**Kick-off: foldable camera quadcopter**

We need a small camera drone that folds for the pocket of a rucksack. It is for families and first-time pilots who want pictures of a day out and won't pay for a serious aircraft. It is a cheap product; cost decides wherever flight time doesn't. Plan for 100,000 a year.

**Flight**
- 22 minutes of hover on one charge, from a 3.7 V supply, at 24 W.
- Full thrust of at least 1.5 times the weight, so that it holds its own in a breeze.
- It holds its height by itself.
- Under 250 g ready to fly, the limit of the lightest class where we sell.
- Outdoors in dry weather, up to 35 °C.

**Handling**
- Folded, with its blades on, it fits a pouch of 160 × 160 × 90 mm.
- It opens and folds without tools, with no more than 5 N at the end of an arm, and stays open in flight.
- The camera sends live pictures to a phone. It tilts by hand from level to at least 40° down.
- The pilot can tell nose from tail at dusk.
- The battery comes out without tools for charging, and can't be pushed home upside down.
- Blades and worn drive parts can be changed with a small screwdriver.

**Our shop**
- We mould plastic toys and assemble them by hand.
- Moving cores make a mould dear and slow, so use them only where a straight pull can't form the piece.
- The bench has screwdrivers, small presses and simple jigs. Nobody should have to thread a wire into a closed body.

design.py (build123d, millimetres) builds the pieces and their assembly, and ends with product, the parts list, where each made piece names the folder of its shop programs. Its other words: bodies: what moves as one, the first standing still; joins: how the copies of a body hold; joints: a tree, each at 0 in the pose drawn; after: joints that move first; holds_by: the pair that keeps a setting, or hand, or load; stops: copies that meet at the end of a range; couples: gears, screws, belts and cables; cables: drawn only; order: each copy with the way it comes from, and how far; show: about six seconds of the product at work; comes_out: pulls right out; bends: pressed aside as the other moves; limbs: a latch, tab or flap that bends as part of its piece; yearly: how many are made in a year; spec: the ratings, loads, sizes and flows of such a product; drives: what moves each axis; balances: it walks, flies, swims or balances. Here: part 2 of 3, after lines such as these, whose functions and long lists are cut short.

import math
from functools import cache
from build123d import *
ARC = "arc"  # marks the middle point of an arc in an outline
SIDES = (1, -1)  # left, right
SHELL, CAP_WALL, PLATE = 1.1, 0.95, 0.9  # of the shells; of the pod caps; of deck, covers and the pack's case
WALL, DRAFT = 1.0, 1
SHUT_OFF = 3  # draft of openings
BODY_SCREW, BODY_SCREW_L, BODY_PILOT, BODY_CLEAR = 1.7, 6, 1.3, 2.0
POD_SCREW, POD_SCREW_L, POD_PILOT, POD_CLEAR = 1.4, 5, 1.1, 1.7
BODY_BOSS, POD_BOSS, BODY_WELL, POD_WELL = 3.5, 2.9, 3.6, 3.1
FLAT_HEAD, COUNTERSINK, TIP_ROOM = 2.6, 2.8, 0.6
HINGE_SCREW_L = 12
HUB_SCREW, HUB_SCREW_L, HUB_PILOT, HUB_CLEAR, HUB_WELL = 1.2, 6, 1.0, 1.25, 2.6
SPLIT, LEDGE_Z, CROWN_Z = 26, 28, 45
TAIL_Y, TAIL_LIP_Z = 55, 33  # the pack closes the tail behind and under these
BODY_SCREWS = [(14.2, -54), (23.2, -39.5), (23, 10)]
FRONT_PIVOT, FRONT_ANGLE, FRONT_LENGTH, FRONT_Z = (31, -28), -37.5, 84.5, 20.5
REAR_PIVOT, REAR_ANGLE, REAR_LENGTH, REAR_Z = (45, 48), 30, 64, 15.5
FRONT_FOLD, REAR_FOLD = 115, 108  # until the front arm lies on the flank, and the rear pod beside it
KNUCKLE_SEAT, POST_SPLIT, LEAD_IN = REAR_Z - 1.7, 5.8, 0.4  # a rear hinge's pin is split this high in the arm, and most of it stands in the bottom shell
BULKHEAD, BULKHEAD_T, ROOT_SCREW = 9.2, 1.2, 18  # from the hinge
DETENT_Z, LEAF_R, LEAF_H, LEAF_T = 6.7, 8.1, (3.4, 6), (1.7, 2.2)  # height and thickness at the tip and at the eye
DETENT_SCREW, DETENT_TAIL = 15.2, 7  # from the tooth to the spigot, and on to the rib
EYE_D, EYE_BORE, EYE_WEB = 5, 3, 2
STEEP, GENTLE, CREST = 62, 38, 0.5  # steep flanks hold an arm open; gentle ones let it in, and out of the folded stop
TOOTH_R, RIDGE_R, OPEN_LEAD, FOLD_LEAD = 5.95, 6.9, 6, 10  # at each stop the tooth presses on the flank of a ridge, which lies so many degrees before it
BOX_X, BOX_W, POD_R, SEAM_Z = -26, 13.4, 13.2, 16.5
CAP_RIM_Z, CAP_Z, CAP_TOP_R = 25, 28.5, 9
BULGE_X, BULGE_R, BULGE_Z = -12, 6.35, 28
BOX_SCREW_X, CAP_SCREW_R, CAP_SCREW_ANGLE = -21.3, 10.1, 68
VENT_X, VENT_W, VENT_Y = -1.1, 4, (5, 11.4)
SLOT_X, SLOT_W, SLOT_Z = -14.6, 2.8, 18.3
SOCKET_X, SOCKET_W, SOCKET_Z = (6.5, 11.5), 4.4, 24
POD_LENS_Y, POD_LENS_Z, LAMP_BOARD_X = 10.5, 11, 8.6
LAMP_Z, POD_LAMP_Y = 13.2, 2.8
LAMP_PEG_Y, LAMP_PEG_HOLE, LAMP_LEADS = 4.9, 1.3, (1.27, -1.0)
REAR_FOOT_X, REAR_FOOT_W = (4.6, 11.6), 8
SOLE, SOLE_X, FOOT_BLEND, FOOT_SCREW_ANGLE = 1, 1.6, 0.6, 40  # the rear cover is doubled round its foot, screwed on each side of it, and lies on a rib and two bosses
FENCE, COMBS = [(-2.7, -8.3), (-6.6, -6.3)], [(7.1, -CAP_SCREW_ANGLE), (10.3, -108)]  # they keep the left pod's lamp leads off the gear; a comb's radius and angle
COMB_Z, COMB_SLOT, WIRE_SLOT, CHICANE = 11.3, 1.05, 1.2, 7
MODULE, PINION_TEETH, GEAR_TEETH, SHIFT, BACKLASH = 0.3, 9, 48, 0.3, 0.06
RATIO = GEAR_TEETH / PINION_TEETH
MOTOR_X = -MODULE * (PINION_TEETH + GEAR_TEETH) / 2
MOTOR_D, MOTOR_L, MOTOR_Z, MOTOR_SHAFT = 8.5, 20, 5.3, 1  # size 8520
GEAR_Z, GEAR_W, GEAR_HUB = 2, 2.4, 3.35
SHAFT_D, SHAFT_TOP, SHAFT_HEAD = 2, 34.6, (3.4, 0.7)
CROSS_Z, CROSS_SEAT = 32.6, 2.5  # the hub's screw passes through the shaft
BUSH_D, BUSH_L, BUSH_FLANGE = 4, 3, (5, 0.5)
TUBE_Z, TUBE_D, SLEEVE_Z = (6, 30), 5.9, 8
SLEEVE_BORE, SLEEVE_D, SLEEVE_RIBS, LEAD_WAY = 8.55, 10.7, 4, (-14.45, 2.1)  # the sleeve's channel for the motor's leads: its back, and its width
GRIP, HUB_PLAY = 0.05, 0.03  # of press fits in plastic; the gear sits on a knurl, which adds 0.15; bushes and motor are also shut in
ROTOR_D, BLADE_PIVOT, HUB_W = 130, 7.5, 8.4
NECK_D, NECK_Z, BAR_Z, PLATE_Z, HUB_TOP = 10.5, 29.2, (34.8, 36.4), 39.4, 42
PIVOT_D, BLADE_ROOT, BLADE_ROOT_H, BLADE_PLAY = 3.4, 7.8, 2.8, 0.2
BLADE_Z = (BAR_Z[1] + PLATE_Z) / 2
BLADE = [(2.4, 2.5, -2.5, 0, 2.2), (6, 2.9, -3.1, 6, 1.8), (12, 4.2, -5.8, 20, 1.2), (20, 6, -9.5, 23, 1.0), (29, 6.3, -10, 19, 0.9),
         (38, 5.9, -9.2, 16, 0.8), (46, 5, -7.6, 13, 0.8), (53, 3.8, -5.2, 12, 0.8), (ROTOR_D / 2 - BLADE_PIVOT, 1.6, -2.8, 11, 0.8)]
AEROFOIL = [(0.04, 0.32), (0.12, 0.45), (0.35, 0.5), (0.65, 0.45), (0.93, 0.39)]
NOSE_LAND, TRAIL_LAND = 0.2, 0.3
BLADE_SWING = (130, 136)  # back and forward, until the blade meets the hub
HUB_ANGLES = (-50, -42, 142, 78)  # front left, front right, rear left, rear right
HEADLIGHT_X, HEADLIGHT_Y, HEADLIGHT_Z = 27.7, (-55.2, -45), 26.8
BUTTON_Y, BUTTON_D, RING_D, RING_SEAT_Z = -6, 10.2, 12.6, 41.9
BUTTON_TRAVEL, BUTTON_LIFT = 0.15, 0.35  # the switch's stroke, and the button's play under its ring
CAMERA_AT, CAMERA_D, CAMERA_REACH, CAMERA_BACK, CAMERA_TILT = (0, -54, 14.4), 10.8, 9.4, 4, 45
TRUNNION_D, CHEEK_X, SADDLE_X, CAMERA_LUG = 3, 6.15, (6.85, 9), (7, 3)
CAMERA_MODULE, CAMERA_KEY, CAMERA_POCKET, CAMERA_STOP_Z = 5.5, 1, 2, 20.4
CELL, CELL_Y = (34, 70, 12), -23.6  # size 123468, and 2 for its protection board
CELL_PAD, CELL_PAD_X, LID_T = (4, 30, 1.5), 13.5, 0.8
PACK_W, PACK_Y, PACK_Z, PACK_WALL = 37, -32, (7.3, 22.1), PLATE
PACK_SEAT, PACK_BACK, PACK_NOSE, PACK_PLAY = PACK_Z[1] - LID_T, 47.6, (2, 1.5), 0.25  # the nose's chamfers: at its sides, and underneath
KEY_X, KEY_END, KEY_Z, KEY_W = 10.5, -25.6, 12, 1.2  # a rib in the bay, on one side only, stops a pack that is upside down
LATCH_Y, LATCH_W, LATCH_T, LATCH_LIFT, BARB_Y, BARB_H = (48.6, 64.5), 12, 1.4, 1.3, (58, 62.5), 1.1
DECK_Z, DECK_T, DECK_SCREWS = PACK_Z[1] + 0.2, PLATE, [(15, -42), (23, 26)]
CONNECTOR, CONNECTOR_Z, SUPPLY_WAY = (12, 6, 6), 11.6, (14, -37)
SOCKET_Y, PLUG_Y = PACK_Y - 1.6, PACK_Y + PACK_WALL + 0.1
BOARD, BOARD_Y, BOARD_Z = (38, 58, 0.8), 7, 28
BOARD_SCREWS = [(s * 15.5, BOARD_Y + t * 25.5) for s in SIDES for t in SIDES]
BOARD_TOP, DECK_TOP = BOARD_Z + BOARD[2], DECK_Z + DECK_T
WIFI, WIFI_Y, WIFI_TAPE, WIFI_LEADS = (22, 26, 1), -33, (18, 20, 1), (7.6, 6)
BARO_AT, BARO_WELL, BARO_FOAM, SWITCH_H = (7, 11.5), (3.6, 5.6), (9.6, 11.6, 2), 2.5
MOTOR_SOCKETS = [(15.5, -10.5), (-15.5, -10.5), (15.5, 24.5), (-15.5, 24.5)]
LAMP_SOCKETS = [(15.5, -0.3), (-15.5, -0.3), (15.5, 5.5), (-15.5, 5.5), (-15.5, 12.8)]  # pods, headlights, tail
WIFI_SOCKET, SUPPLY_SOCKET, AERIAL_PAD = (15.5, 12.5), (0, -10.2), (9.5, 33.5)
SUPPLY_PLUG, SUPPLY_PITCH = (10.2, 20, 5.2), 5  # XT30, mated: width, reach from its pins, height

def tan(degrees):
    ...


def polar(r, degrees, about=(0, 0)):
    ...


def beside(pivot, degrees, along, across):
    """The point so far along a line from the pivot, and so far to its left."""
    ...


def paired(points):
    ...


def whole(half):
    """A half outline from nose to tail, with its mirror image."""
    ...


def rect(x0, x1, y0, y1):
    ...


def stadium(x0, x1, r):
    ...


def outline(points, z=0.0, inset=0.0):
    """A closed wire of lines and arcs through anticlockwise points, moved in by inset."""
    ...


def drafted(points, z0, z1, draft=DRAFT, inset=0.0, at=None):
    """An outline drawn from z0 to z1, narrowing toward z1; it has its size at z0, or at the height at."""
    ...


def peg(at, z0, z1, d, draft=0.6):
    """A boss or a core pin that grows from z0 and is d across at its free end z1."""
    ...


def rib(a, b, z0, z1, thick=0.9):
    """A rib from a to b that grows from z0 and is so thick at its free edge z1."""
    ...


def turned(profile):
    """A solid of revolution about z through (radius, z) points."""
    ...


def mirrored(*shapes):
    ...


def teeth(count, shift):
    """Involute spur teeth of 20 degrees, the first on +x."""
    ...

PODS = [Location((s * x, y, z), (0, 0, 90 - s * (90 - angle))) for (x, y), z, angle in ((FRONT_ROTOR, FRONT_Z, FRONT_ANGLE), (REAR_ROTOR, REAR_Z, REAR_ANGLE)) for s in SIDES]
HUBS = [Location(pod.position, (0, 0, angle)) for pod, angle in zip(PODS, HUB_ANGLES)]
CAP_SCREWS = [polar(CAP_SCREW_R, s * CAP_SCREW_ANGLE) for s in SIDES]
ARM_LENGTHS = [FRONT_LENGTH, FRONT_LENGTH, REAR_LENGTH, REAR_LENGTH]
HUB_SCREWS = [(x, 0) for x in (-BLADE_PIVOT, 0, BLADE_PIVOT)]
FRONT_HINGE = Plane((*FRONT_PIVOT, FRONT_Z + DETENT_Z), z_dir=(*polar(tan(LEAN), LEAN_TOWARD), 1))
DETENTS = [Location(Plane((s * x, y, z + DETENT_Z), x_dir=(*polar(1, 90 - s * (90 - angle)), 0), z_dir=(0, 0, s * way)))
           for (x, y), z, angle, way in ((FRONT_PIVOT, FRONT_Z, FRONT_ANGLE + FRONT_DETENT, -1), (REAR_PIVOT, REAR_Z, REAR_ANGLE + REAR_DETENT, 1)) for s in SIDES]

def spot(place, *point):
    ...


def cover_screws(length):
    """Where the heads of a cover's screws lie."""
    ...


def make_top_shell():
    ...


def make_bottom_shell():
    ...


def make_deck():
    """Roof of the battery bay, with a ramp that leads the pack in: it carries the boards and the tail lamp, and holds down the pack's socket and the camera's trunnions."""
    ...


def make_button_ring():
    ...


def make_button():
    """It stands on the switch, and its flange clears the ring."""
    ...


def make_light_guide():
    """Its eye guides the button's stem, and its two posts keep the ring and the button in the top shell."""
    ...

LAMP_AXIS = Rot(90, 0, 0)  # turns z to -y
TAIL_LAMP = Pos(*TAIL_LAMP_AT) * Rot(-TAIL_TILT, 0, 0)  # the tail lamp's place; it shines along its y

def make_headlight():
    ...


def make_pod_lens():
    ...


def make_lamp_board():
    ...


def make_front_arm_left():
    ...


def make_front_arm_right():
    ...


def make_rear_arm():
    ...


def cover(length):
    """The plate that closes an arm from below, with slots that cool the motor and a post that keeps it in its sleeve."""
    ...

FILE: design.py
def countersinks(length):
    sunk = (COUNTERSINK - POD_CLEAR) / 2
    return [Pos(x, y) * turned([(0, z - 0.3), (COUNTERSINK / 2 + 0.3, z - 0.3), (POD_CLEAR / 2, z + sunk), (POD_CLEAR / 2, PLATE), (0, PLATE)]) for x, y, z in cover_screws(length)]


def make_front_cover():
    with BuildPart() as part:
        add(cover(FRONT_LENGTH))
        add(countersinks(FRONT_LENGTH), mode=Mode.SUBTRACT)
    return part.part


def rear_foot(inset=0.0):
    x0, x1 = REAR_FOOT_X
    top, tip = rect(x0, x1 - 0.4, -REAR_FOOT_W / 2, REAR_FOOT_W / 2), rect(x0 + 1.2, x1 - 1.6, 1 - REAR_FOOT_W / 2, REAR_FOOT_W / 2 - 1)
    return Solid.make_loft([outline(top, PLATE if inset else 0, inset), outline(tip, inset - REAR_Z, inset)], ruled=True)


def make_rear_cover():
    with BuildPart() as foot:
        with BuildSketch():  # sole
            with Locations((SOLE_X, 0)):
                Rectangle(POD_R, 2 * POD_R, align=(Align.MIN, Align.CENTER))
        extrude(amount=-SOLE)
        add(rear_foot())
        fillet(foot.edges().group_by(Axis.Z)[0], 0.7)
        fillet(foot.faces().filter_by(Plane.XY).sort_by(Axis.Z)[1].inner_wires()[0].edges(), FOOT_BLEND)
        extrude(cover(REAR_LENGTH).faces().sort_by(Axis.Z)[0], REAR_Z, mode=Mode.INTERSECT)
    with BuildPart() as part:
        add([cover(REAR_LENGTH), foot.part])
        add([rear_foot(WALL), *countersinks(REAR_LENGTH)], mode=Mode.SUBTRACT)
    return part.part


@cache
def cap_body(inset=0.0):
    """The pod cap's outer body; with an inset, the room in it."""
    low = SEAM_Z - bool(inset)
    r = lambda z: POD_R - inset - z * tan(DRAFT)
    with BuildPart() as body:
        add(drafted(stadium(BULGE_X, -5, BULGE_R), low, BULGE_Z - inset, inset=inset, at=SEAM_Z))
        if not inset:
            fillet(body.edges().group_by(Axis.Z)[-1], 0.8)
        add(turned([(0, low), (r(low), low), (r(CAP_RIM_Z), CAP_RIM_Z - 0.45 * inset), (CAP_TOP_R - 0.4 * inset, CAP_Z - inset), (0, CAP_Z - inset)]))
    return body.part


def cap_wells(grow=0.0):
    """Screw wells and the socket for a blade guard."""
    floor = SEAM_Z + 1.2 - 1.2 * grow / CAP_WALL
    return [*(peg(at, CAP_Z + 1, floor, POD_WELL + 2 * grow) for at in CAP_SCREWS), drafted(rect(*SOCKET_X, -SOCKET_W / 2, SOCKET_W / 2), CAP_Z + 1, SOCKET_Z - grow, inset=-grow, at=SOCKET_Z)]


def cap_vents():
    x0, x1, (y0, y1) = VENT_X - VENT_W / 2, VENT_X + VENT_W / 2, VENT_Y
    vent = drafted([(x0, y0 + VENT_W / 2), (VENT_X, y0, ARC), (x1, y0 + VENT_W / 2), (x1, y1), (x0, y1 - 0.3)], CAP_Z + 1, CAP_RIM_Z - 1.5, SHUT_OFF, at=CAP_RIM_Z + 1)
    slot = drafted(rect(SLOT_X - SLOT_W / 2, SLOT_X + SLOT_W / 2, 3.5, 9), CAP_Z + 1, SLOT_Z, SHUT_OFF, at=SLOT_Z + 5)
    return [vent, vent.mirror(Plane.XZ), slot, slot.mirror(Plane.XZ)]


def make_pod_cap():
    """It carries the rotor shaft in a tube, and the motor in a closed sleeve, between crush ribs that grip it down to its nose."""
    low, high = TUBE_Z
    motor = (MOTOR_X, 0)
    with BuildPart() as inside:
        add(cap_wells(CAP_WALL))
        add([rib(polar(10.4, a), polar(12.6, a), CAP_Z, SEAM_Z) for a in (-125, 125)])
        add(cap_body(CAP_WALL / 2), mode=Mode.INTERSECT)
        add([rib(polar(10.4, a), polar(11.7, a), SEAM_Z, SEAM_Z - 1.3) for a in (-125, 125)])
    back, way = LEAD_WAY
    with BuildPart() as bore:
        add(peg(motor, SLEEVE_Z, MOTOR_Z + MOTOR_L, SLEEVE_BORE, 0.52))
        crest = MOTOR_D / 2 - GRIP + 0.01
        section = lambda half, z: outline([(crest, -half), (crest + 0.4, -half - 0.5), (crest + 0.4, half + 0.5), (crest, half)], z)
        grip = Solid.make_loft([section(0.1, SLEEVE_Z), section(0.4, MOTOR_Z + MOTOR_L)], ruled=True)
        add([Pos(*motor) * Rot(0, 0, 45 + 360 * k / SLEEVE_RIBS) * grip for k in range(SLEEVE_RIBS)], mode=Mode.SUBTRACT)
        add([peg(motor, SLEEVE_Z, SLEEVE_Z + 1, MOTOR_D - 0.3, 18), peg(motor, low, BULGE_Z - CAP_WALL, MOTOR_D - 2)])
        add(drafted(rect(back, MOTOR_X, -way / 2, way / 2), low, BULGE_Z - CAP_WALL, 0.52, at=BULGE_Z - CAP_WALL))
    with BuildPart() as sleeve:
        add([peg(motor, BULGE_Z - 0.2, SLEEVE_Z, SLEEVE_D, 0.52), drafted(rect(back - 1.1, MOTOR_X, -way / 2 - 1.1, way / 2 + 1.1), BULGE_Z - 0.2, SLEEVE_Z, 0.52, at=SLEEVE_Z)])
        add(bore.part, mode=Mode.SUBTRACT)
    with BuildPart() as cap:
        add(cap_body())
        add(cap_body(CAP_WALL), mode=Mode.SUBTRACT)
        add([inside.part, sleeve.part])
        add([peg((0, 0), CAP_Z - CAP_WALL / 2, low, TUBE_D), peg((0, 0), CAP_Z - CAP_WALL / 2, high, TUBE_D + 0.4), rib((-2.3, 0), (MOTOR_X + 4.8, 0), BULGE_Z - 0.2, SLEEVE_Z, 4)])
        add([*cap_wells(), *cap_vents()], mode=Mode.SUBTRACT)
        add([peg(at, SEAM_Z + 2, SEAM_Z - 1, POD_CLEAR, 0) for at in CAP_SCREWS], mode=Mode.SUBTRACT)
        add(peg((MOTOR_X + 1.6, 1.9), CAP_Z + 1, MOTOR_Z + MOTOR_L - 0.2, HUB_WELL, 0), mode=Mode.SUBTRACT)  # for the screwdriver that pushes the motor out, beside its leads
        seat, middle = BUSH_D / 2 - GRIP / 2, (low + high) / 2
        add(turned([(0, low), (seat + 0.2, low), (seat, low + 0.3), (seat, low + 2.7), (seat - 0.12, middle), (seat, high - 2.7), (seat, high - 0.3), (seat + 0.2, high), (0, high)]), mode=Mode.SUBTRACT)
    return cap.part


def eye_bores():
    """The spigot's seat and the screw head's, alike so that the spring goes either way up."""
    return [peg((LEAF_R, DETENT_SCREW), s * LEAF_H[1], s * EYE_WEB / 2, EYE_BORE) for s in SIDES]


def make_detent_spring():
    """A tapered leaf whose tooth snaps over a ridge of the arm's root at each end of the fold, and holds the arm on its stop."""
    tip, full, end = -2.2, DETENT_SCREW - EYE_D, DETENT_SCREW + DETENT_TAIL + 1
    thick = whole([(LEAF_T[0] / 2, tip), (LEAF_T[1] / 2, full), (LEAF_T[1] / 2, end)])
    high = whole([(LEAF_H[0] / 2, tip), (LEAF_H[1] / 2, full), (LEAF_H[1] / 2, DETENT_SCREW + EYE_D / 2 + 0.5), (LEAF_H[0] / 2, end)])
    tooth = [(TOOTH_R, CREST / 2), (TOOTH_R, -CREST / 2), (TOOTH_R + 1.5, -CREST / 2 - 1.5 / tan(GENTLE)), (TOOTH_R + 1.5, CREST / 2 + 1.5 / tan(STEEP))]
    with BuildPart() as spring:
        with BuildSketch() as plan:
            Polygon(*((LEAF_R + x, y) for x, y in thick), align=None)
            with Locations((LEAF_R, DETENT_SCREW)):
                Circle(EYE_D / 2)
            fillet([v for v in plan.vertices() if abs(v.Y - DETENT_SCREW) < EYE_D / 2 and abs(v.X - LEAF_R) < LEAF_T[1]], 2)
        extrude(amount=LEAF_H[1] / 2)
        draft([f for f in spring.faces() if abs(f.normal_at().Z) < 0.1], Plane.XY, DRAFT)
        mirror(about=Plane.XY)
        with BuildSketch(Plane.YZ):
            Polygon(*((y, z) for z, y in high), align=None)
        extrude(amount=2 * LEAF_R, mode=Mode.INTERSECT)
        extrude(Face(outline(tooth)), 1.5, both=True, taper=DRAFT)
        add([*eye_bores(), peg((LEAF_R, DETENT_SCREW), -EYE_WEB, EYE_WEB, POD_CLEAR, 0)], mode=Mode.SUBTRACT)
    return spring.part


# ---------------------------------------------------------------- drive and rotor

def make_main_gear():
    rim = MODULE * GEAR_TEETH / 2 - 1.5
    with BuildPart() as gear:
        extrude(teeth(GEAR_TEETH, -SHIFT).rotate(Axis.Z, 180 / GEAR_TEETH), GEAR_W, dir=(0, 0, 1))
        add(turned([(2.3, 1.1), (rim, 1.1), (rim + 0.05, GEAR_W), (2.3, GEAR_W)]), mode=Mode.SUBTRACT)
        add(peg((0, 0), 0, GEAR_HUB, 4.6, 1))
        with BuildSketch():
            with PolarLocations(4, 6):
                Circle(1)
        extrude(amount=GEAR_W, mode=Mode.SUBTRACT)
        r = (SHAFT_D - GRIP) / 2
        add(turned([(0, 0), (r + 0.25, 0), (r, 0.3), (r, GEAR_HUB), (0, GEAR_HUB)]), mode=Mode.SUBTRACT)
    return gear.part


def shaft_profile():
    r, (head_d, head_h), length = SHAFT_D / 2, SHAFT_HEAD, SHAFT_TOP - GEAR_Z
    return [(0, -head_h), (head_d / 2 - 0.2, -head_h), (head_d / 2, 0.2 - head_h), (head_d / 2, 0), (r + 0.2, 0), (r, 0.2), (r, length - 0.4), (r - 0.25, length), (0, length)]


def make_rotor_shaft():  # knurled under the gear, and drilled across for the hub's screw
    with BuildPart() as shaft:
        add(turned(shaft_profile()))
        with Locations((0, 0, CROSS_Z - GEAR_Z)):
            Cylinder(HUB_CLEAR / 2, 2 * SHAFT_D, rotation=(90, 0, 0), mode=Mode.SUBTRACT)
    return shaft.part


CROSS_AXIS = Pos(0, 0, CROSS_Z) * Rot(-90, 0, 0)  # turns z to y


def cross_holes(reach=NECK_D):
    """The well and the clearance hole of the hub's screw, and its pilot hole beyond the shaft."""
    near = turned([(0, 0), (HUB_CLEAR / 2, 0), (HUB_CLEAR / 2, CROSS_SEAT), (HUB_WELL / 2, CROSS_SEAT), (HUB_WELL / 2, reach), (0, reach)])
    return [CROSS_AXIS * near, CROSS_AXIS * peg((0, 0), 0, -reach, HUB_PILOT, 0)]


def hub_bore():
    r, mouth = (SHAFT_D + HUB_PLAY) / 2, TUBE_Z[1] + BUSH_FLANGE[1] + 0.15
    return turned([(0, mouth), (r + 0.25, mouth), (r, mouth + 0.3), (r, SHAFT_TOP), (0, SHAFT_TOP)])


def hub_pilots():
    return [peg(at, PLATE_Z + 1, SHAFT_TOP, POD_PILOT, 0) for at in HUB_SCREWS]


def make_hub():
    bar = stadium(-BLADE_PIVOT, BLADE_PIVOT, HUB_W / 2)
    with BuildPart() as hub:
        add([drafted(bar, *BAR_Z), peg((0, 0), BAR_Z[0], BAR_Z[0] + 1, NECK_D, 0), peg((0, 0), BAR_Z[0], NECK_Z, NECK_D - 0.2, 1)])
        add(peg((0, 0), NECK_Z - 1, BAR_Z[0], NECK_D - 2.1 - 2 * (BAR_Z[0] - NECK_Z) * tan(1), 1), mode=Mode.SUBTRACT)
        foot, wall = TUBE_Z[1] + BUSH_FLANGE[1] + 0.15, NECK_D / 2 - 1.1
        add([peg((0, 0), BAR_Z[0], foot, 4.6, 1), rib((0, 0), (0, wall), BAR_Z[0], foot, HUB_WELL + 1.8), rib((0, 0), (0, -wall - 0.3), BAR_Z[0], foot + 0.4, POD_BOSS)])
        add([peg(at, BAR_Z[1], PLATE_Z, PIVOT_D, 0) for at in HUB_SCREWS])
        add([*hub_pilots(), hub_bore(), *cross_holes()], mode=Mode.SUBTRACT)
    return hub.part


PLATE_SEAT = PLATE_Z + 1.1


def make_clamp_plate():
    with BuildPart() as plate:
        add(drafted(stadium(-BLADE_PIVOT, BLADE_PIVOT, HUB_W / 2), PLATE_Z, HUB_TOP))
        fillet(plate.edges().group_by(Axis.Z)[-1], 0.7)
        add([peg(at, HUB_TOP + 1, PLATE_SEAT, POD_WELL + 0.2, 0) for at in HUB_SCREWS], mode=Mode.SUBTRACT)
        add([peg(at, HUB_TOP, PLATE_Z, POD_CLEAR, 0) for at in HUB_SCREWS], mode=Mode.SUBTRACT)
        add(mirrored(rib((BLADE_PIVOT / 2, -3.1), (BLADE_PIVOT / 2, 3.1), PLATE_Z, HUB_TOP - WALL, 2.2)), mode=Mode.SUBTRACT)  # cored
    return plate.part


def camber_line(span, lead, trail, angle, thick):
    """Leading edge, crest and trailing edge of a section's middle line."""
    camber, middle = 0.05 * (lead - trail) * min(angle / 10, 1), (lead + trail) / 2
    return [Vector(span, y, y * tan(angle) + rise) for y, rise in ((lead, 0), (middle, camber), (trail, 0))]


@cache
def make_blade_ccw():
    sections = []
    for row in BLADE:
        middle, thick = Edge.make_spline(camber_line(*row)), row[4] / math.cos(math.radians(row[3]))
        stout = max(row[4] - 1.1, 0) * 0.6  # the edges thicken toward the root
        halves = [(0, (NOSE_LAND + stout) / 2), *((share, half * thick) for share, half in AEROFOIL), (1, (TRAIL_LAND + stout) / 2)]
        back, face = ([middle.position_at(share) + Vector(0, 0, s * half) for share, half in halves] for s in SIDES)
        sections.append(Wire([Edge.make_spline(back), Edge.make_line(back[-1], face[-1]), Edge.make_spline(face[::-1]), Edge.make_line(face[0], back[0])]))
    with BuildPart() as blade:
        add(Solid.make_loft(sections))
        Cylinder(BLADE_ROOT / 2, BLADE_ROOT_H)
        Cylinder((PIVOT_D + BLADE_PLAY) / 2, BLADE_ROOT_H, mode=Mode.SUBTRACT)
    return blade.part


def make_blade_cw():
    with BuildPart() as blade:
        add(make_blade_ccw().mirror(Plane.XZ))
    return blade.part


# ---------------------------------------------------------------- camera and pack

def camera_section(grow=0.0):
    """The camera module's square, with one corner cut off as a key."""
    h = CAMERA_MODULE / 2 + grow
    return [(-h, -h), (h, -h), (h, h - CAMERA_KEY), (h - CAMERA_KEY, h), (-h, h)]


def make_camera_housing():
    """About its trunnions; it looks along -y."""
    r, front, (lug_l, lug_w) = CAMERA_D / 2, CAMERA_REACH, CAMERA_LUG
    floor = front - 1.3
    with BuildPart() as housing:
        add(LAMP_AXIS * turned([(r - 1.2, -CAMERA_BACK), (r - 0.07, -CAMERA_BACK), (r, 0), (r - 0.15, front - 0.8), (r - 0.8, front), (3, front), (1.8, front - 0.8), (1.8, floor - CAMERA_POCKET), (r - 1.35, floor - CAMERA_POCKET)]))
        add(LAMP_AXIS * drafted(camera_section(0.03), floor - CAMERA_POCKET - 0.1, floor, 0.6, at=floor), mode=Mode.SUBTRACT)  # it keeps the horizon level
        for s in SIDES:  # cheeks, trunnions and stop lugs
            add(Rot(0, s * 90, 0) * turned([(0, r - 0.9), (2.7, r - 0.9), (2.7, CHEEK_X), (TRUNNION_D / 2, CHEEK_X), (TRUNNION_D / 2, SADDLE_X[1] - 0.3), (TRUNNION_D / 2 - 0.3, SADDLE_X[1]), (0, SADDLE_X[1])]))
            add(LAMP_AXIS * rib((s * (r - 0.6), -lug_w / 2), (s * (r - 0.6), lug_w / 2), 0, -lug_l, 1.0))
    return housing.part


def pack_plan(back):
    """The half outline of the pack's slim part, with its chamfered nose."""
    return [(PACK_W / 2 - PACK_NOSE[0], PACK_Y), (PACK_W / 2, PACK_Y + PACK_NOSE[0]), (PACK_W / 2, back)]


def pack_end():
    return whole([(22.2, TAIL_Y + 0.3), (21.4, 63.2), (20.6, 65.3, ARC), (18.7, 66.7), (0, 69.9, ARC)])


def pack_body(inset=0.0):
    low, top = PACK_Z[0] + inset, PACK_SEAT
    with BuildPart() as body:
        add(drafted(whole(pack_plan(TAIL_Y + 5)), top + bool(inset) * 20, low, 0.6, inset, at=top))
        chamfer(body.edges().group_by(Axis.Z)[0].sort_by(Axis.Y)[0], PACK_NOSE[1] - 0.55 * inset)
        add(drafted(pack_end(), TAIL_LIP_Z - 0.3 + bool(inset), low, DRAFT, inset, at=TAIL_LIP_Z))
    return body.part


def pack_front():
    """What lies above the lid's seat and ahead of the end's two flanks."""
    return drafted(rect(-40, 40, -60, TAIL_Y + 0.6), 50, PACK_SEAT, SHUT_OFF, at=PACK_SEAT).fuse(drafted(rect(-20.9, 20.9, 40, TAIL_Y + 3), 50, PACK_SEAT, DRAFT, at=PACK_SEAT))


def plug_gate():
    return drafted(rect(-4.5, 4.5, PACK_Y - 2, PACK_Y + 1.5), PACK_Z[1] + 1, CONNECTOR_Z + 0.8, SHUT_OFF, at=CONNECTOR_Z + 0.8)


def key_groove(grow=0.0):
    half = KEY_W / 2 + 0.5 + grow
    return drafted(rect(KEY_X - half, KEY_X + half, PACK_Y - 2, KEY_END + 0.3 + grow), PACK_Z[0] - 1, KEY_Z + 0.3 + grow, at=KEY_Z + 0.3 + grow)


def make_battery_case():
    floor, flank = PACK_Z[0] + PACK_WALL, PACK_W / 2 - 0.6
    with BuildPart() as case:
        add(pack_body())
        add([pack_body(PACK_WALL), pack_front(), plug_gate()], mode=Mode.SUBTRACT)
        add(rib((-flank, PACK_BACK), (flank, PACK_BACK), floor, PACK_SEAT))  # it closes the cell's room
        add(mirrored(rib((flank, TAIL_Y + 0.8), (flank, 70), floor, PACK_SEAT) & pack_body(PACK_WALL / 2)))  # the flanks run on to the end wall
        add(key_groove(PACK_WALL + 0.05) & pack_body(PACK_WALL / 2))
        add(key_groove(), mode=Mode.SUBTRACT)
        add(mirrored(rib((4, PLUG_Y + 0.2), (4, PLUG_Y + CONNECTOR[1] + 0.5), floor, CONNECTOR_Z)))
        add(mirrored(rib((CONNECTOR[0] / 2 + 0.55, PLUG_Y - 0.3), (CONNECTOR[0] / 2 + 0.55, PLUG_Y + CONNECTOR[1]), floor, CONNECTOR_Z + 2) & pack_body(PACK_WALL / 2)))
        add(rib((-5, PLUG_Y + CONNECTOR[1] + 0.55), (5, PLUG_Y + CONNECTOR[1] + 0.55), floor, CONNECTOR_Z + 4))  # with the lid, these ribs shut the plug in
        with BuildSketch(Plane.XY.offset(PACK_Z[0])):  # the latch is a tongue of the floor
            with Locations((0, (LATCH_Y[0] + LATCH_Y[1] + 1) / 2)):
                Rectangle(LATCH_W + 2, LATCH_Y[1] - LATCH_Y[0] + 1)
            with Locations((0, sum(LATCH_Y) / 2)):
                Rectangle(LATCH_W, LATCH_Y[1] - LATCH_Y[0], mode=Mode.SUBTRACT)
        extrude(amount=PACK_WALL, mode=Mode.SUBTRACT)
        add(drafted(rect(-LATCH_W / 2, LATCH_W / 2, LATCH_Y[0] - 0.6, LATCH_Y[1]), floor, PACK_Z[0] + LATCH_T, 0))
        with BuildSketch(Plane.YZ):
            Polygon((BARB_Y[0] - 1, PACK_Z[0]), (BARB_Y[0] + 2, PACK_Z[0] - BARB_H), (BARB_Y[1], PACK_Z[0] - BARB_H), (BARB_Y[1], PACK_Z[0]), align=None)
        extrude(amount=LATCH_W / 2 - 0.5, both=True)
    return case.part


def make_battery_lid():
    """It closes the case from the nose to the end wall."""
    rib_x, plug_top = PACK_W / 2 - PACK_WALL - 0.6, CONNECTOR_Z + CONNECTOR[2] + 0.1
    with BuildPart() as lid:
        add(drafted(whole([*pack_plan(65.3), (0, 68.7, ARC)]), PACK_SEAT, PACK_Z[1], 0))
        add(mirrored(rib((rib_x, PACK_Y + 3), (rib_x, CELL_Y - 1), PACK_SEAT, PACK_SEAT - 1)))
        add(rib((-5.5, PLUG_Y + 0.6), (5.5, PLUG_Y + 0.6), PACK_SEAT, plug_top, WALL))  # it holds the plug down, and shuts the notch above it
        add([rib((-rib_x, BARB_Y[1]), (rib_x, BARB_Y[1]), PACK_SEAT, PACK_SEAT - 2.5), rib((-2.5, BARB_Y[1]), (2.5, BARB_Y[1]), PACK_SEAT, PACK_Z[0] + LATCH_T + LATCH_LIFT, WALL)])  # the latch's stop
    return lid.part


def make_flight_board():
    with BuildPart() as board:
        with BuildSketch():
            with Locations((0, BOARD_Y)):
                RectangleRounded(*BOARD[:2], 2)
            with Locations(*BOARD_SCREWS):
                Circle(POD_CLEAR / 2, mode=Mode.SUBTRACT)
        extrude(amount=BOARD[2])
    return board.part


def make_barometer_foam():
    """A frame that stands round the sensor, so that no adhesive comes near its port."""
    with BuildPart() as foam:
        with BuildSketch():
            RectangleRounded(*BARO_FOAM[:2], 1)
            RectangleRounded(*BARO_WELL, 1, mode=Mode.SUBTRACT)
        extrude(amount=BARO_FOAM[2])
    return foam.part


def make_barometer_cover():
    """Bare open-cell foam, which lies on the frame and lets the air through."""
    with BuildPart() as foam:
        with BuildSketch():
            RectangleRounded(*BARO_FOAM[:2], 1)
        extrude(amount=BARO_FOAM[2])
    return foam.part


def make_cell_pad():
    """The lid squeezes one on each edge of the cell, which holds it still and leaves its middle room to swell."""
    with BuildPart() as pad:
        with BuildSketch():
            RectangleRounded(*CELL_PAD[:2], 1)
        extrude(amount=CELL_PAD[2])
    return pad.part


def make_wifi_pad():
    with BuildPart() as pad:
        with BuildSketch():
            RectangleRounded(*WIFI_TAPE[:2], 1)
        extrude(amount=WIFI_TAPE[2])
    return pad.part


# ---------------------------------------------------------------- bought parts

ON_FLOOR = (Align.CENTER, Align.CENTER, Align.MIN)


def tapping_screw(d, length, head_d, head_h):
    with BuildPart() as screw:
        add(turned([(0, -length), (0.15, -length), (d / 2, 0.8 * d - length), (d / 2, 0), (head_d / 2, 0), (head_d / 2, 0.58 * head_h), (0.35 * head_d, head_h), (0, head_h)]))
        with Locations((0, 0, head_h)):
            Box(0.5 * head_d, 0.12 * head_d, head_h, mode=Mode.SUBTRACT)
            Box(0.12 * head_d, 0.5 * head_d, head_h, mode=Mode.SUBTRACT)
    return screw.part


def make_body_screw():
    return tapping_screw(BODY_SCREW, BODY_SCREW_L, 3.2, 1.4)


def make_hinge_screw():
    return tapping_screw(BODY_SCREW, HINGE_SCREW_L, 3.2, 1.4)


def make_hub_screw():
    return tapping_screw(HUB_SCREW, HUB_SCREW_L, 2.3, 1.0)


def make_pod_screw():
    return tapping_screw(POD_SCREW, POD_SCREW_L, 2.7, 1.15)


def make_cover_screw():
    r, head = POD_SCREW / 2, FLAT_HEAD / 2
    with BuildPart() as screw:
        add(turned([(0, -POD_SCREW_L), (0.15, -POD_SCREW_L), (r, 1.6 * r - POD_SCREW_L), (r, r - head), (head, 0), (0, 0)]))
        Box(head, 0.3, 1, mode=Mode.SUBTRACT)
        Box(0.3, head, 1, mode=Mode.SUBTRACT)
    return screw.part


def make_motor():
    r, bore = MOTOR_D / 2, MOTOR_SHAFT / 2 + 0.02
    with BuildPart() as can:
        add(turned([(bore, 0), (r - 0.3, 0), (r, 0.3), (r, MOTOR_L - 0.3), (r - 0.3, MOTOR_L), (0, MOTOR_L), (0, MOTOR_L - 1), (bore, MOTOR_L - 1), (bore, MOTOR_L - 3), (r - 0.4, MOTOR_L - 3), (r - 0.4, 1.5), (bore, 1.5)]))
    return can.part


def make_motor_rotor():
    r, shaft = MOTOR_D / 2 - 0.55, MOTOR_SHAFT / 2
    with BuildPart() as rotor:
        add(turned([(0, -3.6), (shaft, -3.6), (shaft, 1.6), (r, 1.6), (r, MOTOR_L - 3.1), (shaft, MOTOR_L - 3.1), (shaft, MOTOR_L - 1.1), (0, MOTOR_L - 1.1)]))
    return rotor.part


def make_pinion():
    with BuildPart() as pinion:
        extrude(teeth(PINION_TEETH, SHIFT), GEAR_W + 0.6, dir=(0, 0, 1))
        Cylinder(MOTOR_SHAFT / 2 - 0.01, 10, mode=Mode.SUBTRACT)
    return pinion.part


def make_bush():
    bore, (flange_d, flange_h) = SHAFT_D / 2 + 0.02, BUSH_FLANGE
    with BuildPart() as bush:
        add(turned([(bore, flange_h - BUSH_L), (BUSH_D / 2 - 0.2, flange_h - BUSH_L), (BUSH_D / 2, flange_h - BUSH_L + 0.3), (BUSH_D / 2, 0), (flange_d / 2, 0), (flange_d / 2, flange_h), (bore + 0.15, flange_h), (bore, flange_h - 0.15)]))
    return bush.part


def make_lamp():
    with BuildPart() as lamp:
        Cylinder(1.9, 1, align=ON_FLOOR)
        Cylinder(1.5, 3.66, align=ON_FLOOR)
        with Locations((0, 0, 3.66)):
            Sphere(1.5)
        with Locations((-1.25, 0, -4), (1.25, 0, -4)):
            Box(0.5, 0.5, 4, align=ON_FLOOR)
    return lamp.part


def make_friction_ring():
    with BuildPart() as ring:
        Torus(TRUNNION_D / 2 + 0.5, 0.5)
    return ring.part


def make_camera_module():
    with BuildPart() as module:
        extrude(Face(outline(camera_section())), 4, dir=(0, 0, -1))
        Cylinder(1.7, 0.6, align=ON_FLOOR)
    return module.part


def make_wifi_module():
    with BuildPart() as module:
        Box(*WIFI, align=ON_FLOOR)
        for x, y, *size in ((-2, 0, 8, 8, 1), (6.5, 0.5, 5, 5, 0.9), (-7, 7.5, 3.2, 2.5, 0.8), (0, -10.5, 14, 3.5, 1.2), (*WIFI_LEADS, 6.4, 3.5, 2.5)):
            with Locations((x, y, WIFI[2])):
                Box(*size, align=ON_FLOOR)
    return module.part


def make_cell():
    with BuildPart() as cell:
        Box(*CELL, align=(Align.CENTER, Align.MIN, Align.MIN))
        fillet(cell.edges().filter_by(Axis.Y), 1.5)
    return cell.part


def make_battery_socket():
    with BuildPart() as socket:
        Box(*CONNECTOR, align=(Align.CENTER, Align.MAX, Align.MIN))
        with Locations((-2.2, 0, 1.6), (2.2, 0, 1.6)):
            Box(0.6, 6.6, 3.4, align=(Align.CENTER, Align.MIN, Align.MIN))
    return socket.part


def make_battery_plug():
    with BuildPart() as plug:
        Box(*CONNECTOR, align=(Align.CENTER, Align.MIN, Align.MIN))
        with Locations((-2.2, 0, 1.3), (2.2, 0, 1.3)):
            Box(0.64, 5, 4, align=(Align.CENTER, Align.MIN, Align.MIN), mode=Mode.SUBTRACT)
    return plug.part

def connector(length, width, header, mated):
    """A keyed header that stands on the board, with its plug in."""
    with BuildPart() as pair:
        Box(length, width, header, align=ON_FLOOR)
        Box(length - 1, width - 1, mated, align=ON_FLOOR)
        with Locations((0, 0, mated - 0.8)):
            Box(length - 0.2, width - 0.4, 0.8, align=ON_FLOOR)
        with Locations((0, width / 2 - 0.5, 0)):
            Box(0.8, 0.8, mated, align=ON_FLOOR)
    return pair.part


def make_supply_connector():
    """Amass XT30PW-M lying on the board, with an XT30U-F in it, which points along -y."""
    width, reach, height = SUPPLY_PLUG
    with BuildPart() as pair:
        with Locations((0, -2.5, 0)):
            Box(width, reach - 2.5, height, align=(Align.CENTER, Align.MAX, Align.MIN))
        chamfer(pair.edges().filter_by(Axis.Y).group_by(Axis.X)[0], 1.5)
        with Locations(*paired([(SUPPLY_PITCH / 2, 1)])):
            Box(1.6, 4, height / 2 + 0.8, align=(Align.CENTER, Align.MAX, Align.MIN))
    return pair.part


MOTOR_PLUG_H, LAMP_PLUG_H = 8.1, 5.7


def make_motor_connector():
    return connector(7.5, 3.8, 6, MOTOR_PLUG_H)  # JST EH, 2 poles


def make_lamp_connector():
    return connector(4.25, 3.2, 4.2, LAMP_PLUG_H)  # Molex PicoBlade, 2 poles


def make_wifi_connector():
    return connector(6.75, 3.2, 4.2, LAMP_PLUG_H)  # Molex PicoBlade, 4 poles


def make_switch():
    with BuildPart() as switch:
        Box(4.2, 3.2, SWITCH_H - 0.6, align=ON_FLOOR)
        with Locations((0, 0, 0.7)):
            Cylinder(1.13, 2, align=ON_FLOOR, mode=Mode.SUBTRACT)
    return switch.part


def make_switch_plunger():
    with BuildPart() as plunger:
        with Locations((0, 0, 0.7 + BUTTON_TRAVEL)):
            Cylinder(1.1, SWITCH_H - 0.7 - BUTTON_TRAVEL, align=ON_FLOOR)
    return plunger.part


# ---------------------------------------------------------------- assembly

OVER = Rot(180, 0, 0)
HEADLIGHTS = [Pos(s * HEADLIGHT_X, 0, HEADLIGHT_Z) for s in SIDES]
HEADLAMP_Y = HEADLIGHT_Y[0] + 5.2
LAMP_BOARD_AT = Location(Plane((LAMP_BOARD_X, 0, LAMP_Z), x_dir=(0, 1, 0), z_dir=(1, 0, 0)))
BLADE_SEATS = [Rot(0, 0, turn) * Pos(BLADE_PIVOT, 0, BLADE_Z) for turn in (0, 180)]

if __name__ == "__main__":
    body_screw, pod_screw, cover_screw, lamp, bush = make_body_screw(), make_pod_screw(), make_cover_screw(), make_lamp(), make_bush()
    rear_arm, front_cover, rear_cover, cap, detent = make_rear_arm(), make_front_cover(), make_rear_cover(), make_pod_cap(), make_detent_spring()
    motor, motor_rotor, pinion, gear, shaft = make_motor(), make_motor_rotor(), make_pinion(), make_main_gear(), make_rotor_shaft()
    hub, plate, blade_cw, blade_ccw = make_hub(), make_clamp_plate(), make_blade_cw(), make_blade_ccw()
    headlight, pod_lens, lamp_board, friction_ring, cell_pad = make_headlight(), make_pod_lens(), make_lamp_board(), make_friction_ring(), make_cell_pad()
    motor_connector, lamp_connector, hinge_screw, hub_screw = make_motor_connector(), make_lamp_connector(), make_hinge_screw(), make_hub_screw()
    assembly = Compound(children=[
        Location() * make_bottom_shell(),  # Bottom shell-1
        Location() * make_top_shell(),  # Top shell-1
        Location() * make_deck(),  # Deck-1
        *[Pos(*at, SPLIT - 1.2) * OVER * body_screw for at in paired(BODY_SCREWS)],  # Body screw
        *[Pos(*at, KNUCKLE_SEAT) * OVER * hinge_screw for at in paired([REAR_PIVOT])],  # Hinge screw
        *[place * detent for place in DETENTS],  # Detent spring
        Pos(0, BUTTON_Y, RING_SEAT_Z) * make_button_ring(),  # Button ring-1
        Pos(0, BUTTON_Y, RING_SEAT_Z) * make_button(),  # Button-1
        Location() * make_light_guide(),  # Gauge light guide-1
        TAIL_LAMP * OVER * LAMP_AXIS * lamp,  # Tail lamp-1
        *[place * headlight for place in HEADLIGHTS],  # Headlight lens
        *[place * Pos(0, HEADLAMP_Y, 0) * LAMP_AXIS * lamp for place in HEADLIGHTS],  # Headlamp
        Pos(0, 0, BOARD_Z) * make_flight_board(),  # Flight board-1
        Pos(0, BUTTON_Y, BOARD_TOP) * make_switch(),  # Switch-1
        Pos(0, BUTTON_Y, BOARD_TOP) * make_switch_plunger(),  # Switch plunger-1
        Pos(*BARO_AT, BOARD_TOP) * make_barometer_foam(),  # Barometer foam-1
        Pos(*BARO_AT, BOARD_TOP + BARO_FOAM[2]) * make_barometer_cover(),  # Barometer cover-1
        Pos(*SUPPLY_SOCKET, BOARD_TOP) * make_supply_connector(),  # Supply connector-1
        *[Pos(*at, BOARD_TOP) * Rot(0, 0, 90) * motor_connector for at in MOTOR_SOCKETS],  # Motor connector
        *[Pos(*at, BOARD_TOP) * Rot(0, 0, 90) * lamp_connector for at in LAMP_SOCKETS],  # Lamp connector
        Pos(*WIFI_SOCKET, BOARD_TOP) * Rot(0, 0, 90) * make_wifi_connector(),  # WiFi connector-1
        Pos(0, WIFI_Y, DECK_TOP) * make_wifi_pad(),  # WiFi pad-1
        Pos(0, WIFI_Y, DECK_TOP + WIFI_TAPE[2]) * make_wifi_module(),  # WiFi module-1
        Pos(*CAMERA_AT) * make_camera_housing(),  # Camera housing-1
        Pos(*CAMERA_AT) * LAMP_AXIS * Pos(0, 0, CAMERA_REACH - 1.3) * make_camera_module(),  # Camera module-1
        *[Pos(*CAMERA_AT) * Rot(0, 90, 0) * Pos(0, 0, s * (CHEEK_X + SADDLE_X[0]) / 2) * friction_ring for s in SIDES],  # Friction ring
        Pos(0, SOCKET_Y, CONNECTOR_Z) * make_battery_socket(),  # Battery socket-1
        Location() * make_battery_case(),  # Battery case-1
        Location() * make_battery_lid(),  # Battery lid-1
        Pos(0, CELL_Y, PACK_Z[0] + PACK_WALL) * make_cell(),  # Battery cell-1
        *[Pos(s * CELL_PAD_X, CELL_Y + CELL[1] / 2, PACK_Z[0] + PACK_WALL + CELL[2]) * cell_pad for s in SIDES],  # Cell pad
        Pos(0, PLUG_Y, CONNECTOR_Z) * make_battery_plug(),  # Battery plug-1
        PODS[0] * make_front_arm_left(),  # Front arm left-1
        PODS[1] * make_front_arm_right(),  # Front arm right-1
        *[place * rear_arm for place in PODS[2:]],  # Rear arm
        *[place * front_cover for place in PODS[:2]],  # Front arm cover
        *[place * rear_cover for place in PODS[2:]],  # Rear arm cover
        *[place * pod_lens for place in PODS[:2]],  # Pod lens
        *[place * LAMP_BOARD_AT * lamp_board for place in PODS[:2]],  # Lamp board
        *[place * cap for place in PODS],  # Pod cap
        *[place * Pos(*at, SEAM_Z + 1.2) * pod_screw for place in PODS for at in CAP_SCREWS],  # Pod screw
        *[place * Pos(*at) * Pos(0, 0, (COUNTERSINK - FLAT_HEAD) / 2) * OVER * cover_screw for place, length in zip(PODS, ARM_LENGTHS) for at in cover_screws(length)],  # Cover screw
        *[place * seat * bush for place in PODS for seat in (Pos(0, 0, TUBE_Z[0]) * OVER, Pos(0, 0, TUBE_Z[1]))],  # Bush
        *[place * Pos(MOTOR_X, 0, MOTOR_Z) * motor for place in PODS],  # Motor
        *[place * Pos(MOTOR_X, 0, MOTOR_Z) * motor_rotor for place in PODS],  # Motor rotor
        *[place * Pos(MOTOR_X, 0, GEAR_Z - 0.3) * pinion for place in PODS],  # Pinion
        *[place * Pos(0, 0, GEAR_Z) * gear for place in PODS],  # Main gear
        *[place * Pos(0, 0, GEAR_Z) * shaft for place in HUBS],  # Rotor shaft
        *[place * hub for place in HUBS],  # Rotor hub
        *[place * CROSS_AXIS * Pos(0, 0, CROSS_SEAT) * hub_screw for place in HUBS],  # Hub screw
        *[place * plate for place in HUBS],  # Clamp plate
        *[place * Pos(*at, PLATE_SEAT) * pod_screw for place in HUBS for at in HUB_SCREWS],  # Pod screw
        *[Pos(*at, BOARD_TOP) * pod_screw for at in BOARD_SCREWS],  # Pod screw
        *[Pos(*at, DECK_TOP) * pod_screw for at in paired(DECK_SCREWS)],  # Pod screw
        *[Pos(*spot(place, LEAF_R, DETENT_SCREW, 0)) * Pos(0, 0, EYE_WEB / 2) * pod_screw for place in DETENTS],  # Pod screw
        *[HUBS[k] * seat * blade_cw for k in (0, 3) for seat in BLADE_SEATS],  # Propeller blade CW
        *[HUBS[k] * seat * blade_ccw for k in (1, 2) for seat in BLADE_SEATS],  # Propeller blade CCW
    ])


# ---------------------------------------------------------------- the product

UP, DOWN = [0, 0, 1], [0, 0, -1]
CORNERS = ["front left", "front right", "rear left", "rear right"]
ARMS = ["Front arm left-1", "Front arm right-1", "Rear arm-1", "Rear arm-2"]
COVERS = ["Front arm cover-1", "Front arm cover-2", "Rear arm cover-1", "Rear arm cover-2"]
SPINS = [DOWN, UP, UP, DOWN]
FOLDS = [FRONT_FOLD, FRONT_FOLD, REAR_FOLD, REAR_FOLD]
REAR_PARKED = HUB_ANGLES[3] + HUB_ANGLES[2] - 180
PARKED = {1: {"rear right rotor": REAR_PARKED}, 2: {"front left rotor": 135}, 3: {"rear right rotor": REAR_PARKED}}  # blades are turned out of a folding arm's way
BEND, SUPPLY_WIRE, MOTOR_WIRE, WIFI_WIRE, LAMP_WIRE = 3.2, 1.8, 0.9, 0.7, 0.5  # 20, 26, 30 and 32 AWG


def copies(piece, first, count):
    return [f"{piece}-{k}" for k in range(first, first + count)]


def corner(k):
    """The copies at one corner of the aircraft."""
    one = lambda piece: f"{piece}-{k + 1}"
    return dict(name=CORNERS[k], arm=ARMS[k], cover=COVERS[k], cap=one("Pod cap"), motor=one("Motor"), armature=one("Motor rotor"), pinion=one("Pinion"), gear=one("Main gear"),
                shaft=one("Rotor shaft"), hub=one("Rotor hub"), plate=one("Clamp plate"), detent=one("Detent spring"), bushes=copies("Bush", 1 + 2 * k, 2),
                cap_screws=copies("Pod screw", 1 + 2 * k, 2), cover_screws=copies("Cover screw", 1 + 4 * k, 4), hub_screws=copies("Pod screw", 9 + 3 * k, 3), cross_screw=one("Hub screw"),
                lights=[one("Pod lens"), one("Lamp board")] * (k < 2), blades=copies("Propeller blade " + ("CCW" if SPINS[k] is UP else "CW"), 1 + 2 * (k // 2), 2))


def put(names, way=None, travel=20, **more):
    return {"put": [names] if isinstance(names, str) else names, **({"from": way, "travel": travel} if way else {}), **more}


def wire(d, finish, *runs):
    """A cable along runs of (body, corners), bent to a radius of a good three diameters; from one run to the next it hangs free."""
    through = []
    for body, corners in runs:
        points = [Vector(p) for p in corners]
        ways = [(b - a).normalized() for a, b in zip(points, points[1:])]
        cuts = [0, *(BEND * d * tan(a.get_angle(b) / 2) for a, b in zip(ways, ways[1:])), 0]
        for a, b, way, head, tail in zip(points, points[1:], ways, cuts, cuts[1:]):
            ends = [a + way * head, b - way * tail] if (b - a).length > head + tail + 0.1 else [a + (b - a) * head / (head + tail)]
            through += [[body, [round(v, 2) for v in p], [round(v, 3) for v in way]] for p in ends]
    return {"d": d, "finish": finish, "through": through}


def along_arm(length, flank, z):
    """Past the box's boss, through two slots with a boss between them, round the root's tube and out of its gate."""
    slot, lane = ROOT_SCREW + CHICANE, 2.4
    from_hinge = [(length + BOX_SCREW_X + 2, lane), (length + BOX_SCREW_X - 2, lane), (slot + 2, 0), (slot - 1.6, 0), (ROOT_SCREW + 1.7, lane), (ROOT_SCREW - 1.7, lane),
                  (BULKHEAD + 2.2, 0), (BULKHEAD - 1.9, 0), polar(4.5, 78), polar(4.3, 112), (-4.3, 2.1), (-6.4, 1.9)]
    return [(x - length, flank * y, z) for x, y in from_hinge]


def level(d, height):
    """How high a lead runs over the flight board, to bend down into a plug of this height."""
    return BOARD_TOP + height + BEND * d + 0.15


def into_plug(x, y, d, height):
    return [(x, y, level(d, height)), (x, y, BOARD_TOP + height)]


def into_lamp_plug(lane, socket, s):
    """Along a lane inboard of the left plugs, and across into one pole."""
    x, y = abs(socket[0]), socket[1] + 0.625 * s
    return [(lane, y, level(LAMP_WIRE, LAMP_PLUG_H)), *into_plug(x, y, LAMP_WIRE, LAMP_PLUG_H)]


def on_side(side, run):
    return [(side * x, y, z) for x, y, z in run]


LAMP_LEVEL, MOTOR_LEVEL = level(LAMP_WIRE, LAMP_PLUG_H), level(MOTOR_WIRE, MOTOR_PLUG_H)

bodies, joins, joints, stops, couples, drives, bends, cables, arm_steps, rotor_steps = {"frame": ["Bottom shell-1"]}, [], [], [], [], [], [], [], [], []
for k in range(4):
    c, place, side = corner(k), PODS[k], SIDES[k % 2]
    name = c["name"]
    bodies[f"{name} arm"] = [c["arm"], c["cover"], c["cap"], c["motor"], *c["bushes"], *c["cap_screws"], *c["cover_screws"], *c["lights"]]
    bodies[f"{name} armature"] = [c["armature"], c["pinion"]]
    bodies[f"{name} rotor"] = [c["shaft"], c["gear"], c["hub"], c["plate"], *c["hub_screws"], c["cross_screw"]]
    joins += [[c["motor"], c["cap"], "press"], *([b, c["cap"], "press"] for b in c["bushes"]), [c["pinion"], c["armature"], "press"], [c["gear"], c["shaft"], "press"]]
    if k < 2:
        joins += [[c["lights"][0], c["arm"], "glue"], [c["lights"][1], c["lights"][0], "glue"]]
    lean = FRONT_HINGE.z_dir
    joints += [{"name": f"{name} fold", "type": "hinge", "on": "frame", "moves": f"{name} arm", "at": list(DETENTS[k].position), "range": [0, FOLDS[k]], "holds_by": [c["detent"], c["arm"]],
                "axis": [lean.X, side * lean.Y, side * lean.Z] if k < 2 else [0, 0, -side], **({"after": PARKED[k]} if k else {})},
               {"name": f"{name} rotor", "type": "hinge", "on": f"{name} arm", "moves": f"{name} rotor", "at": spot(place, 0, 0, sum(TUBE_Z) / 2), "axis": SPINS[k]},
               {"name": f"{name} motor", "type": "hinge", "on": f"{name} arm", "moves": f"{name} armature", "at": spot(place, MOTOR_X, 0, MOTOR_Z + MOTOR_L / 2), "axis": SPINS[k]}]
    for n, (blade, seat) in enumerate(zip(c["blades"], BLADE_SEATS), 1):
        bodies[f"{name} blade {n}"] = [blade]
        joints.append({"name": f"{name} blade {n}", "type": "hinge", "on": f"{name} rotor", "moves": f"{name} blade {n}", "at": spot(HUBS[k] * seat, 0, 0, 0), "axis": UP, "holds_by": "load",
                       "range": [-BLADE_SWING[0], BLADE_SWING[1]] if SPINS[k] is UP else [-BLADE_SWING[1], BLADE_SWING[0]]})
    stops += [{"joint": f"{name} fold", "at": end, "between": [c["arm"], "Top shell-1" if k < 2 and not end else "Bottom shell-1"]} for end in (0, FOLDS[k])]
    bends.append([c["detent"], c["arm"]])
    couples.append({"follows": f"{name} motor", "drive": f"{name} rotor", "ratio": -RATIO, "between": [c["pinion"], c["gear"]]})
    # 8520 motor, warm: 1.3 mN m lasting and 1.7 at peak; at full power on a full cell the rotor holds it to 42,000 rpm; one spur stage of 90%
    drives.append({"joint": f"{name} rotor", "by": [c["motor"], c["armature"]], "rated": round(0.0013 * RATIO * 0.9, 4), "peak": round(0.0017 * RATIO * 0.9, 4), "speed": round(42000 * 6 / RATIO), "brake": False})
    arm_steps += [
        {"group": f"{name} motor", "steps": [put([c["motor"], c["armature"]]), put(c["pinion"], DOWN, 6)]},
        {"group": f"{name} shaft", "steps": [put(c["shaft"]), put(c["gear"], UP, 36)]},
        {"group": f"{name} drive", "steps": [put(c["cap"]), put(c["bushes"][0], DOWN, 6), put(c["bushes"][1], UP, 6), put(f"@{name} motor", DOWN, 26)]},
        *([{"group": f"{name} light", "steps": [put(c["lights"][0]), put(c["lights"][1], list(Vector(spot(place, -1, 0, 0)) - place.position), 6)]}] if k < 2 else []),
        {"group": f"{name} arm", "steps": [put(c["arm"]), *([put(f"@{name} light", UP, 10)] if k < 2 else []), put(f"@{name} drive", UP, 20), put(c["cap_screws"], UP, 20), put(f"@{name} shaft", DOWN, 38),
                                           put(c["hub"], UP, 10), put(c["cross_screw"], [*polar(1, HUB_ANGLES[k] + 90), 0], 10), put(c["cover"], DOWN, 8), put(c["cover_screws"], DOWN, 10)]}]
    rotor_steps += [put(c["blades"], UP, 10), put(c["plate"], UP, 6), put(c["hub_screws"], UP, 10)]
    # The wires leave each root toward the body, and rise to the flight board in a loop that gives as the arm folds; none enters the pack's bay
    flank = -side if k < 2 else side
    # Red and blue leads mark a motor that turns clockwise, seen on its shaft; it hangs head down behind one mesh, so it drives a clockwise rotor
    for s, colour in zip(SIDES, ("blue", "red") if SPINS[k] is DOWN else ("black", "white")):
        top, down, z = MOTOR_Z + MOTOR_L + MOTOR_WIRE / 2, LEAD_WAY[0] + 0.55, 1.96 + 0.46 * s
        pod_run = [(MOTOR_X + 0.5, s * 0.48, top), (down, s * 0.48, top + 1), (down, s * 0.48, z), *along_arm(ARM_LENGTHS[k], flank, z)]
        (x, y), lane = MOTOR_SOCKETS[k], 16.3 - 1.3 * s
        if k < 2:
            rise = (lane, -24.3 - 0.5 * s)
            run = [(21.3, rise[1] + 0.4, DECK_TOP + 0.5), (*rise, DECK_TOP + 0.5), (*rise, MOTOR_LEVEL), *into_plug(abs(x), y + 1.25 * s, MOTOR_WIRE, MOTOR_PLUG_H)]
        else:
            rise = (21.3, 41 + 0.55 * s)
            run = [(28.5, 43, REAR_Z + z), (*rise, REAR_Z + z), (*rise, BOARD_TOP), (lane, 34, MOTOR_LEVEL), *into_plug(abs(x), y - 1.25 * s, MOTOR_WIRE, MOTOR_PLUG_H)]
        cables.append(wire(MOTOR_WIRE, f"{colour} plastic", (f"{name} arm", [spot(place, *p) for p in pod_run]), ("frame", on_side(side, run))))
    for s, colour in zip(SIDES, ("red", "black")) if k < 2 else ():
        pad, z, combed = LAMP_Z + LAMP_LEADS[1] + s * LAMP_LEADS[0] / 2, 3.4 + 0.26 * s, COMB_Z + 0.55 + 0.27 * s
        through_combs = [(*beside((0, 0), angle, r, across), combed) for r, angle in COMBS for across in (1.3, -1.3)]
        pod_run = [(LAMP_BOARD_X, 0, pad), (6, 0, pad), *((x, -flank * y, w) for x, y, w in (*through_combs, (-7.5, -7.6, z + 0.5), (-11, -4.2, z))), *along_arm(FRONT_LENGTH, flank, z)]
        rise = (11.9 - 0.28 * s, -26 - 0.28 * s)
        run = [(21.3, rise[1] + 0.4, DECK_TOP + 0.8), (*rise, DECK_TOP + 0.3), (*rise, LAMP_LEVEL), *into_lamp_plug(rise[0], LAMP_SOCKETS[0], s)]
        cables.append(wire(LAMP_WIRE, f"{colour} plastic", (f"{name} arm", [spot(place, *p) for p in pod_run]), ("frame", on_side(side, run))))

for s, colour in zip(SIDES, ("red", "black")):
    leg, behind, lane = HEADLIGHT_X + s * 1.25, HEADLIGHT_Y[1] + 1.2 + 0.28 * s, 10.7 - 0.28 * s
    run = [(leg, HEADLAMP_Y + 4, HEADLIGHT_Z), (leg, behind, HEADLIGHT_Z), (18.5 + 0.3 * s, behind, HEADLIGHT_Z), (18.5 + 0.3 * s, -33 + 0.4 * s, LAMP_LEVEL), (lane, -29 - 0.4 * s, LAMP_LEVEL), *into_lamp_plug(lane, LAMP_SOCKETS[2], s)]
    cables += [wire(LAMP_WIRE, f"{colour} plastic", ("frame", on_side(side, run))) for side in SIDES]
    lane = 11.9 + 0.28 * s
    cables.append(wire(LAMP_WIRE, f"{colour} plastic", ("frame", on_side(-1, [spot(TAIL_LAMP, s * 1.25, -4, 0), spot(TAIL_LAMP, s * 1.25, -9, 0), (lane, 38, LAMP_LEVEL), *into_lamp_plug(lane, LAMP_SOCKETS[4], s)]))))
    way_x, way_y, pole, high = SUPPLY_WAY[0], SUPPLY_WAY[1] + 0.95 * s, s * SUPPLY_PITCH / 2, BOARD_TOP + SUPPLY_PLUG[2] / 2
    run = [(CONNECTOR[0] / 2, way_y, 16.6), (way_x, way_y, 16.6), (way_x, way_y, high), (pole, way_y, high), (pole, SUPPLY_SOCKET[1] - SUPPLY_PLUG[1], high)]
    cables.append(wire(SUPPLY_WIRE, f"{colour} rubber", ("frame", run)))
    cables.append(wire(SUPPLY_WIRE, f"{colour} rubber", ("pack", [(s * 13, CELL_Y, 15), (s * 13, CELL_Y - 6, 15), (s * CONNECTOR[0] / 2, CELL_Y - 6, 15)])))
WIFI_TOP = DECK_TOP + WIFI_TAPE[2] + WIFI[2]
for n, colour in enumerate(("red", "black", "yellow", "white")):
    pole, z = 1.25 * (n - 1.5), level(WIFI_WIRE, LAMP_PLUG_H)
    lane, start, y = WIFI_LEADS[0] - pole, WIFI_Y + WIFI_LEADS[1], WIFI_SOCKET[1] + pole
    cables.append(wire(WIFI_WIRE, f"{colour} plastic", ("frame", [(lane, start, WIFI_TOP + 2.5), (lane, start, z), (lane, y, z), *into_plug(WIFI_SOCKET[0], y, WIFI_WIRE, LAMP_PLUG_H)])))
cables += [wire(0.2, "amber plastic", ("camera", [(0, CAMERA_AT[1] - CAMERA_REACH + 5.3, CAMERA_AT[2]), (0, CAMERA_AT[1] + 3, CAMERA_AT[2])]), ("frame", [(0, -48.2, 21), (0, -48.2, WIFI_TOP + 0.6), (0, WIFI_Y - 12.2, WIFI_TOP + 0.6)])),
           # the two wire aerials end free
           wire(0.8, "grey plastic", ("frame", [(-9, WIFI_Y - 4, WIFI_TOP), (-9, WIFI_Y - 4, 32), (-9, -51, 32), (3, -51, 32)])),
           wire(0.8, "grey plastic", ("frame", [(*AERIAL_PAD, BOARD_TOP), (*AERIAL_PAD, 40.2), (AERIAL_PAD[0], AERIAL_PAD[1] + 29, 36.5)]))]

bodies |= {"camera": ["Camera housing-1", "Camera module-1", "Friction ring-1", "Friction ring-2"], "button": ["Button-1", "Switch plunger-1"], "pack": ["Battery case-1", "Battery lid-1", "Battery cell-1", "Cell pad-1", "Cell pad-2", "Battery plug-1"]}
CONNECTORS = [*copies("Motor connector", 1, 4), *copies("Lamp connector", 1, 5), "WiFi connector-1", "Supply connector-1"]
WHITE = "#f1f1ee plastic"


def made(folder, material="ABS", finish=WHITE, **more):
    return {"folder": folder, "material": material, "finish": finish, **more}


def bought(name, finish, grams, **more):
    return {"bought": name, "finish": finish, "grams": grams, **more}


def stowed(k):
    """The turn that lays a front rotor's hub across its arm, or a rear one's across the folded aircraft."""
    side = SIDES[k % 2]
    across = 90 - side * (90 - FRONT_ANGLE) + 90 if k < 2 else side * REAR_FOLD
    turn = (across - HUB_ANGLES[k]) * SPINS[k][2] % 180
    heading = HUB_ANGLES[k] + turn * SPINS[k][2]
    toward = (90 - side * (90 - FRONT_ANGLE) + 180) if k < 2 else side * REAR_FOLD - 90
    swing = round((toward - heading + 180) % 360 - 180)
    return {f"{CORNERS[k]} rotor": FLIGHT + turn, f"{CORNERS[k]} blade 1": swing, f"{CORNERS[k]} blade 2": -swing}


FLIGHT = 1440
MOTOR = "coreless DC motor 8520, 8.5 x 20, 3.7 V 3 A, 17000 KV, 0.33 ohm, 62000 rpm unloaded, 1.3 mNm, with suppression capacitor"
SWITCH = "tactile switch PTS810 4.2 x 3.2 x 2.5, 1.6 N"

product = {
    "name": "XT-1P folding camera quadcopter drone (toy)",
    "yearly": 100000,
    "pieces": {
        # the shells are PP: in ABS they would need walls too heavy to fly with this pack
        "Top shell": made("top_shell", "PP"), "Bottom shell": made("bottom_shell", "PP"), "Deck": made("deck"),
        "Front arm left": made("front_arm_left"), "Front arm right": made("front_arm_right"), "Rear arm": made("rear_arm"),
        "Front arm cover": made("front_cover", "PP"), "Rear arm cover": made("rear_cover", "PP"),
        "Pod cap": made("pod_cap", "PC-ABS"),  # it bears the motor's heat
        "Detent spring": made("detent_spring", "acetal (POM)", flexible=True),
        "Main gear": made("main_gear", "acetal (POM)"), "Rotor shaft": made("rotor_shaft", "stainless steel 304", "stainless steel"),
